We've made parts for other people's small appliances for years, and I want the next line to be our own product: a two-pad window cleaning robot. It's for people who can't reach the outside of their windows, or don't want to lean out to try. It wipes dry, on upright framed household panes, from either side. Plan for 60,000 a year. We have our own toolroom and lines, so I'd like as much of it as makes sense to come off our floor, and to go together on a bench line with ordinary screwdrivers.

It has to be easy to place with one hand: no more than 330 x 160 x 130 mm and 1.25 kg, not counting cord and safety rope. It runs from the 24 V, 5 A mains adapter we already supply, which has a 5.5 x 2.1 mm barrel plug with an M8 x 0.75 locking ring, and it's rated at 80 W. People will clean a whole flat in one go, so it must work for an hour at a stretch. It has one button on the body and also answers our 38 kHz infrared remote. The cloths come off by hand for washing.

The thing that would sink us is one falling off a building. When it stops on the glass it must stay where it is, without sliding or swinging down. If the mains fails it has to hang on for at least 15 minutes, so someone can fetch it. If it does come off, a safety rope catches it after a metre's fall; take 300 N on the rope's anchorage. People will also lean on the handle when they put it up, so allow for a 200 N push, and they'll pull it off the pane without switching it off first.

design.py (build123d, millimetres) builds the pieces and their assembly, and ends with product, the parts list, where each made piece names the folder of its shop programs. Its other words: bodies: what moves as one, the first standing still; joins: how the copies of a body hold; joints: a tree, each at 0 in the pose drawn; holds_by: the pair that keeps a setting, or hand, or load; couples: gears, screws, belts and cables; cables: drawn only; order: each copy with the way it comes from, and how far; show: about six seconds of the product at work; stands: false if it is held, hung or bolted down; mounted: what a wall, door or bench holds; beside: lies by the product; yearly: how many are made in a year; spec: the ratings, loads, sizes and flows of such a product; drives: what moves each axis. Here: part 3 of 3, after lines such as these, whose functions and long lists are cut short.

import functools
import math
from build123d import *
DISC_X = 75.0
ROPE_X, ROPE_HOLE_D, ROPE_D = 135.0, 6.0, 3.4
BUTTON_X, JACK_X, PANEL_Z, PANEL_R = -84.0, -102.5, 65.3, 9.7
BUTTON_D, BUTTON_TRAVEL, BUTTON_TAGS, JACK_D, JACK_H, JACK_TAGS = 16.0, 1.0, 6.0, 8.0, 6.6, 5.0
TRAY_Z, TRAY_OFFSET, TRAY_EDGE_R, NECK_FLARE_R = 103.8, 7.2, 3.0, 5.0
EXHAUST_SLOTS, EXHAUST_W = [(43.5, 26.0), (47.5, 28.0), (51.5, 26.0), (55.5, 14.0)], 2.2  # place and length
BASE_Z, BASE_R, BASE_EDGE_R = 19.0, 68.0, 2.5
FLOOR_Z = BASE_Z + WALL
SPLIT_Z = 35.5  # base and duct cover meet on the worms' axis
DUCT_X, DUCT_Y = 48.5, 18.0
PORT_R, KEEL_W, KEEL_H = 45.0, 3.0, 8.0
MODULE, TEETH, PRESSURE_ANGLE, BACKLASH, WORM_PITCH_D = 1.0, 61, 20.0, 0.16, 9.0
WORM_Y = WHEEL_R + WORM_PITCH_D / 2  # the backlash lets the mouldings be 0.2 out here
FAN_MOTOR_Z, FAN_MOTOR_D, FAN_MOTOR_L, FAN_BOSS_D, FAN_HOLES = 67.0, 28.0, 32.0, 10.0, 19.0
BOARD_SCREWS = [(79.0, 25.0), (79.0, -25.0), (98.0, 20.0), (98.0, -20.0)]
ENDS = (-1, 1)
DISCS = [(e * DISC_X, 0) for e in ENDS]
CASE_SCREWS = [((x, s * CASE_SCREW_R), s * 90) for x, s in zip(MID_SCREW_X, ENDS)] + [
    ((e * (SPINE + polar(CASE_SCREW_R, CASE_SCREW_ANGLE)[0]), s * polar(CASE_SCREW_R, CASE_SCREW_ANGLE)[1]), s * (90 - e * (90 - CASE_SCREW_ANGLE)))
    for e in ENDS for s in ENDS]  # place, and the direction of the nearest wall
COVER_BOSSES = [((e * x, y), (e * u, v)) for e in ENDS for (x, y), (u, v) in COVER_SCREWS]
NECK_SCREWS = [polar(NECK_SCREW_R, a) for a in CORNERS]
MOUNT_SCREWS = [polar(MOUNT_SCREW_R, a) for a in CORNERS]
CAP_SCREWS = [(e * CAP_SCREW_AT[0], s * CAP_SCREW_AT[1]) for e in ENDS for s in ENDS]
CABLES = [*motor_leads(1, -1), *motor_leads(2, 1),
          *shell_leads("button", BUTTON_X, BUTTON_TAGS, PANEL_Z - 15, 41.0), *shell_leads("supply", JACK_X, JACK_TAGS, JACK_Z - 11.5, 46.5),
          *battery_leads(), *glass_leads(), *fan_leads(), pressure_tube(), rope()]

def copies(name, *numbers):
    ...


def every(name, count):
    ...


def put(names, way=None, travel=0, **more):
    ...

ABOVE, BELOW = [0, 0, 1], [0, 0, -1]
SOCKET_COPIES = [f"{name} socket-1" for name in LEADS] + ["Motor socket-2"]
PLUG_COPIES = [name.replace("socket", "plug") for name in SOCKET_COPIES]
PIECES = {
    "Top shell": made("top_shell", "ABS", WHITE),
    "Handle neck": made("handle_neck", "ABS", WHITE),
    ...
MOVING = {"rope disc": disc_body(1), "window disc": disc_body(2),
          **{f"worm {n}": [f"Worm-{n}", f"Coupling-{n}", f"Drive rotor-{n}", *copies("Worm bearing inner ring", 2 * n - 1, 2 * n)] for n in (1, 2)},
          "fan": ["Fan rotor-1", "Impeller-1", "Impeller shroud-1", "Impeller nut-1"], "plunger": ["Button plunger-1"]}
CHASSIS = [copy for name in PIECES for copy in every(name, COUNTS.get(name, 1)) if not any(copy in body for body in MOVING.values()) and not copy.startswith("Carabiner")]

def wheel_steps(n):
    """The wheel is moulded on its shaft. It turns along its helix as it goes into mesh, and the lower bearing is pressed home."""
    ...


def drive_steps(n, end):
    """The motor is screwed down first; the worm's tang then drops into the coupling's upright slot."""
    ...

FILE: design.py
def disc_steps(n):
    """The disc is moulded on its hub. The elastic is sewn to the cloth's edge, and the hem stretches over the ring."""
    return [{"group": f"disc {n}", "steps": [put(f"Disc hub-{n}"), put(f"Cleaning disc-{n}", BELOW, 14), put(f"Lip seal-{n}", ABOVE, 6)]},
            put(f"@disc {n}", BELOW, 14), put(f"Disc screw-{n}", BELOW, 14),
            {"group": f"pad {n}", "steps": [put(f"Pad ring-{n}"), put(f"Pad-{n}", BELOW, 16), put(f"Pad elastic-{n}", in_place="threaded")]}, put(f"@pad {n}", BELOW, 16)]


SHELL_PLUGS = ["Button plug-1", "Supply plug-1"]
PLUGGING = [[-9.35, 0, 0], [0, 0, 60]]
ORDER = [
    put("Base-1"), put("Duct gasket-1", ABOVE, 15),
    *[step for n, end in enumerate(ENDS, 1) for step in drive_steps(n, end)],
    *[step for n in (1, 2) for step in wheel_steps(n)],  # gears greased
    put("Battery cushion-1", ABOVE, 30), put(["Infrared receiver-1", "Glass lamp-1"], ABOVE, 30),
    put("Duct cover-1", ABOVE, 25), put(every("Cover screw", len(COVER_BOSSES)), ABOVE, 30), put("Fan gasket-1", ABOVE, 10),
    # The finished fan unit is balanced to G6.3 on its own bearings, by milling the impeller's raised rim between the struts
    {"group": "fan unit", "steps": [
        put("Fan mount-1"), put(["Fan motor-1", "Fan rotor-1"], ABOVE, 34), put(every("Fan screw", 2), BELOW, 20),
        {"group": "impeller", "steps": [put("Impeller-1"), put("Impeller shroud-1", BELOW, 8)]}, put("@impeller", BELOW, 15),
        put("Impeller nut-1", BELOW, 10)]},
    put("@fan unit", ABOVE, 15), put("Exhaust hood-1", ABOVE, 45), put(every("Hood screw", len(MOUNT_SCREWS)), ABOVE, 55),
    {"group": "board", "steps": [put("Main board-1"), put(SOCKET_COPIES + ["Pressure sensor-1"], ABOVE, 10)]},
    put("@board", ABOVE, 60), put(every("Board screw", len(BOARD_SCREWS)), ABOVE, 20),
    put("Battery-1", path=[[0, -15.7, 0], [0, 0, 40]]), put([plug for plug in PLUG_COPIES if plug not in SHELL_PLUGS], path=PLUGGING),
    # Button and jack come with their leads and plugs on them; the button's pass through its hole and nut
    {"group": "top", "steps": [
        put("Top shell-1"), put(["Window-1", "Label-1"], ABOVE, 12), put(["Power button-1", "Button plunger-1"], ABOVE, 28), put("Button nut-1", BELOW, 40),
        put("Power jack-1", BELOW, 45), put("Jack nut-1", ABOVE, 12),
        {"group": "handle", "steps": [put("Handle neck-1"), put("Chrome rim-1", ABOVE, 8), put("Handle cap-1", ABOVE, 12), put(every("Cap screw", len(CAP_SCREWS)), BELOW, 45)]},
        put("@handle", ABOVE, 8), put(every("Neck screw", len(NECK_SCREWS)), BELOW, 55)]},
    put(SHELL_PLUGS, path=PLUGGING), put("@top", ABOVE, 82), put(every("Case screw", len(CASE_SCREWS)), BELOW, 48),
    *[step for n in (1, 2) for step in disc_steps(n)],
    put(["Carabiner-1", "Carabiner gate-1"], ABOVE, 10),
]

DISC_RPM, DISC_TORQUE, DISC_PEAK, FAN_RPM = 70, 1.0, 2.4, 28000
SUCTION_BAR, SUCTION_N, ROPE_N = 0.028, 40, 300  # the force on one disc, and on the rope in a fall of a metre
HAND_N = 200

product = {
    "name": "Two-pad window cleaning robot",
    "yearly": 60000,
    "pieces": PIECES,
    # The disc at the rope end grips the glass, and the body swings about it while the other wipes; in a walk the two take turns
    "bodies": {"rope disc": MOVING["rope disc"], "chassis": CHASSIS, **MOVING},
    "joins": [
        ["Window-1", "Top shell-1", "glue"], ["Label-1", "Top shell-1", "glue"], ["Duct gasket-1", "Base-1", "glue"], ["Fan gasket-1", "Duct cover-1", "glue"],
        ["Battery cushion-1", "Base-1", "glue"], ["Infrared receiver-1", "Base-1", "glue"], ["Glass lamp-1", "Base-1", "glue"],
        ["Impeller-1", "Fan rotor-1", "press"], ["Impeller shroud-1", "Impeller-1", "weld"],  # ultrasonic
        *[[copy, "Main board-1", "solder"] for copy in SOCKET_COPIES + ["Pressure sensor-1"]],
        *[[plug, socket, "press"] for plug, socket in zip(PLUG_COPIES, SOCKET_COPIES)],  # held by their contacts and locking ramps
        *[join for n in (1, 2) for join in (
            [f"Worm wheel-{n}", f"Output shaft-{n}", "overmould"], [f"Cleaning disc-{n}", f"Disc hub-{n}", "overmould"],
            # The journals are ground to k5. The worm's outer rings are clamped between base and cover.
            *[[copy, f"Worm-{n}", "press"] for copy in copies("Worm bearing inner ring", 2 * n - 1, 2 * n)],
            [f"Bearing inner ring-{n}", f"Output shaft-{n}", "press"], [f"Bearing inner ring-{n + 2}", f"Output shaft-{n}", "press"],
            [f"Bearing outer ring-{n}", "Base-1", "press"], [f"Bearing outer ring-{n + 2}", "Duct cover-1", "press"],
            [f"Lip seal-{n}", f"Cleaning disc-{n}", "glue"], [f"Pad ring-{n}", f"Cleaning disc-{n}", "snap"], [f"Pad elastic-{n}", f"Pad-{n}", "sew"])]],
    "joints": [
        {"name": "A1", "type": "hinge", "on": "rope disc", "moves": "chassis", "at": [*DISCS[0], BASE_Z], "axis": ABOVE},
        {"name": "A2", "type": "hinge", "on": "chassis", "moves": "window disc", "at": [*DISCS[1], BASE_Z], "axis": ABOVE},
        {"name": "F", "type": "hinge", "on": "chassis", "moves": "fan", "at": [0, 0, FAN_MOTOR_Z], "axis": BELOW},
        *[{"name": f"worm {n}", "type": "hinge", "on": "chassis", "moves": f"worm {n}", "at": [end * DISC_X, WORM_Y, SPLIT_Z], "axis": [end, 0, 0]} for n, end in enumerate(ENDS, 1)],
        {"name": "button", "type": "slide", "on": "chassis", "moves": "plunger", "at": [BUTTON_X, 0, PANEL_Z], "axis": BELOW, "range": [0, BUTTON_TRAVEL], "holds_by": ["Power button-1", "Button plunger-1"]}],
    "couples": [{"follows": f"worm {n}", "drive": f"A{n}", "ratio": TEETH, "between": [f"Worm-{n}", f"Worm wheel-{n}"]} for n in (1, 2)],
    # Through 61:1 at 60% efficiency (lead angle 6.4 degrees, friction 0.07): 27 mN m and 4270 rpm while a disc wipes, and 66 mN m at the current limit.
    # The discs wipe in turns, so a mesh gives off 2.4 W on average, to a pocket whose floor the intake air washes. A lip seal presses with 3 N and drags 0.05 N m.
    "drives": [*[{"joint": f"A{n}", "by": [f"Drive motor-{n}", f"Drive rotor-{n}"], "rated": DISC_TORQUE, "peak": DISC_PEAK, "speed": 6 * DISC_RPM, "brake": False} for n in (1, 2)],
               {"joint": "F", "by": ["Fan motor-1", "Fan rotor-1"], "rated": 0.0125, "peak": 0.02, "speed": 6 * FAN_RPM, "brake": False}],
    # At work the outside air presses body and discs on both pads, so that neither cloth nor catches carry a pull, and nothing is bolted;
    # off the pane it stands on its pads
    "stands": False, "mounted": ["Pad-1"],
    "beside": ["Carabiner-1", "Carabiner gate-1"],
    # Rails: 24 V from a mains adapter of 5 A, through the jack, the 18 AWG supply leads and a 6.3 A fuse. Wiping takes 1.9 + 2 x 0.65 + 0.04 = 3.24 A (78 W),
    #   and 4.94 A with both drives at their limit; the fan has its peak torque only while it runs up, before the discs start.
    #   When the mains fails, 14.8 V from the battery through a 4 A fuse. The fan is wound for the battery and its driver chops the higher voltage down, so it keeps
    #   its speed. The discs stop, and the controller brings the fan to 1.5 A on its shunt (22000 rpm, 1.7 kPa, a grip of 3.5 times the weight): 21 minutes on 90% of the pack.
    #   The adapter feeds through a changeover transistor and the battery through a diode. Both reach the motor rail through the main transistor,
    #   which the button latches on and a long press turns off, cutting all drives.
    #   5 V and 3.3 V, 0.04 A, come from regulators on the motor rail.
    # Charger: a CN3704 ahead of the main transistor, 0.3 A to 16.8 V within 1%. It ends the charge, reads the pack's thermistor and lights its lamps by itself;
    #   the controller only holds it off while the discs run.
    # Drive motors 1 and 2: their own drivers on the motor rail, limited to 1.5 A, by five 24 AWG leads (plus, minus through a shunt, speed, direction, tacho).
    #   A stopped driver shorts its windings, and the worm holds by its friction at rest (0.12, over its lead), so there are no brakes; there are no encoders.
    # Fan: its own driver on the motor rail, 1.9 A, by four 22 AWG leads (plus, minus through a shunt, speed, tacho).
    # Button: two leads to the latch and the controller. Battery: plus, thermistor and minus.
    # Receiver and lamp that face the glass: five leads to the controller. Pressure sensor: on the board, with a tube to the duct.
    "cables": CABLES,
    "order": ORDER,
    "show": [{"move": {"button": BUTTON_TRAVEL}, "seconds": 0.3}, {"move": {"button": 0}, "seconds": 0.2}, {"light": True, "seconds": 0.3},
             {"move": {"F": 1080}, "seconds": 0.6, "steady": True},
             {"move": {"A1": 35, "A2": -360, "F": 3240}, "seconds": 1.3}, {"move": {"A1": -20, "A2": 180, "F": 6120}, "seconds": 1.8}, {"move": {"A1": 0, "A2": -180, "F": 8280}, "seconds": 1.3}],
    "spec": {"size": [295, None, 119], "grams": 1050, "volts": 24, "watts": 80,
             "flows": [{"of": "air", "bar": SUCTION_BAR, "in": [end * (DISC_X - PORT_R + 5), DUCT_Y / 2, BASE_Z + 1], "out": [end * EXHAUST_SLOTS[1][0], 0, TRAY_Z + 1]} for end in ENDS],
             "loads": [*[{"joint": f"A{n}", "newton_metres": DISC_PEAK} for n in (1, 2)],
                       {"on": "Handle cap-1", "newtons": HAND_N, "way": BELOW},  # pressed on the glass
                       *[{"on": copy, "newtons": 2 * SUCTION_N, "way": ABOVE} for copy in ("Handle neck-1", "Chrome rim-1")],  # pulled until the suction lets go
                       {"on": "Base-1", "newtons": ROPE_N, "way": [-1, 0, 0], "at": [-ROPE_X - ROPE_HOLE_D / 2, 0, FLOOR_Z]}]},
}
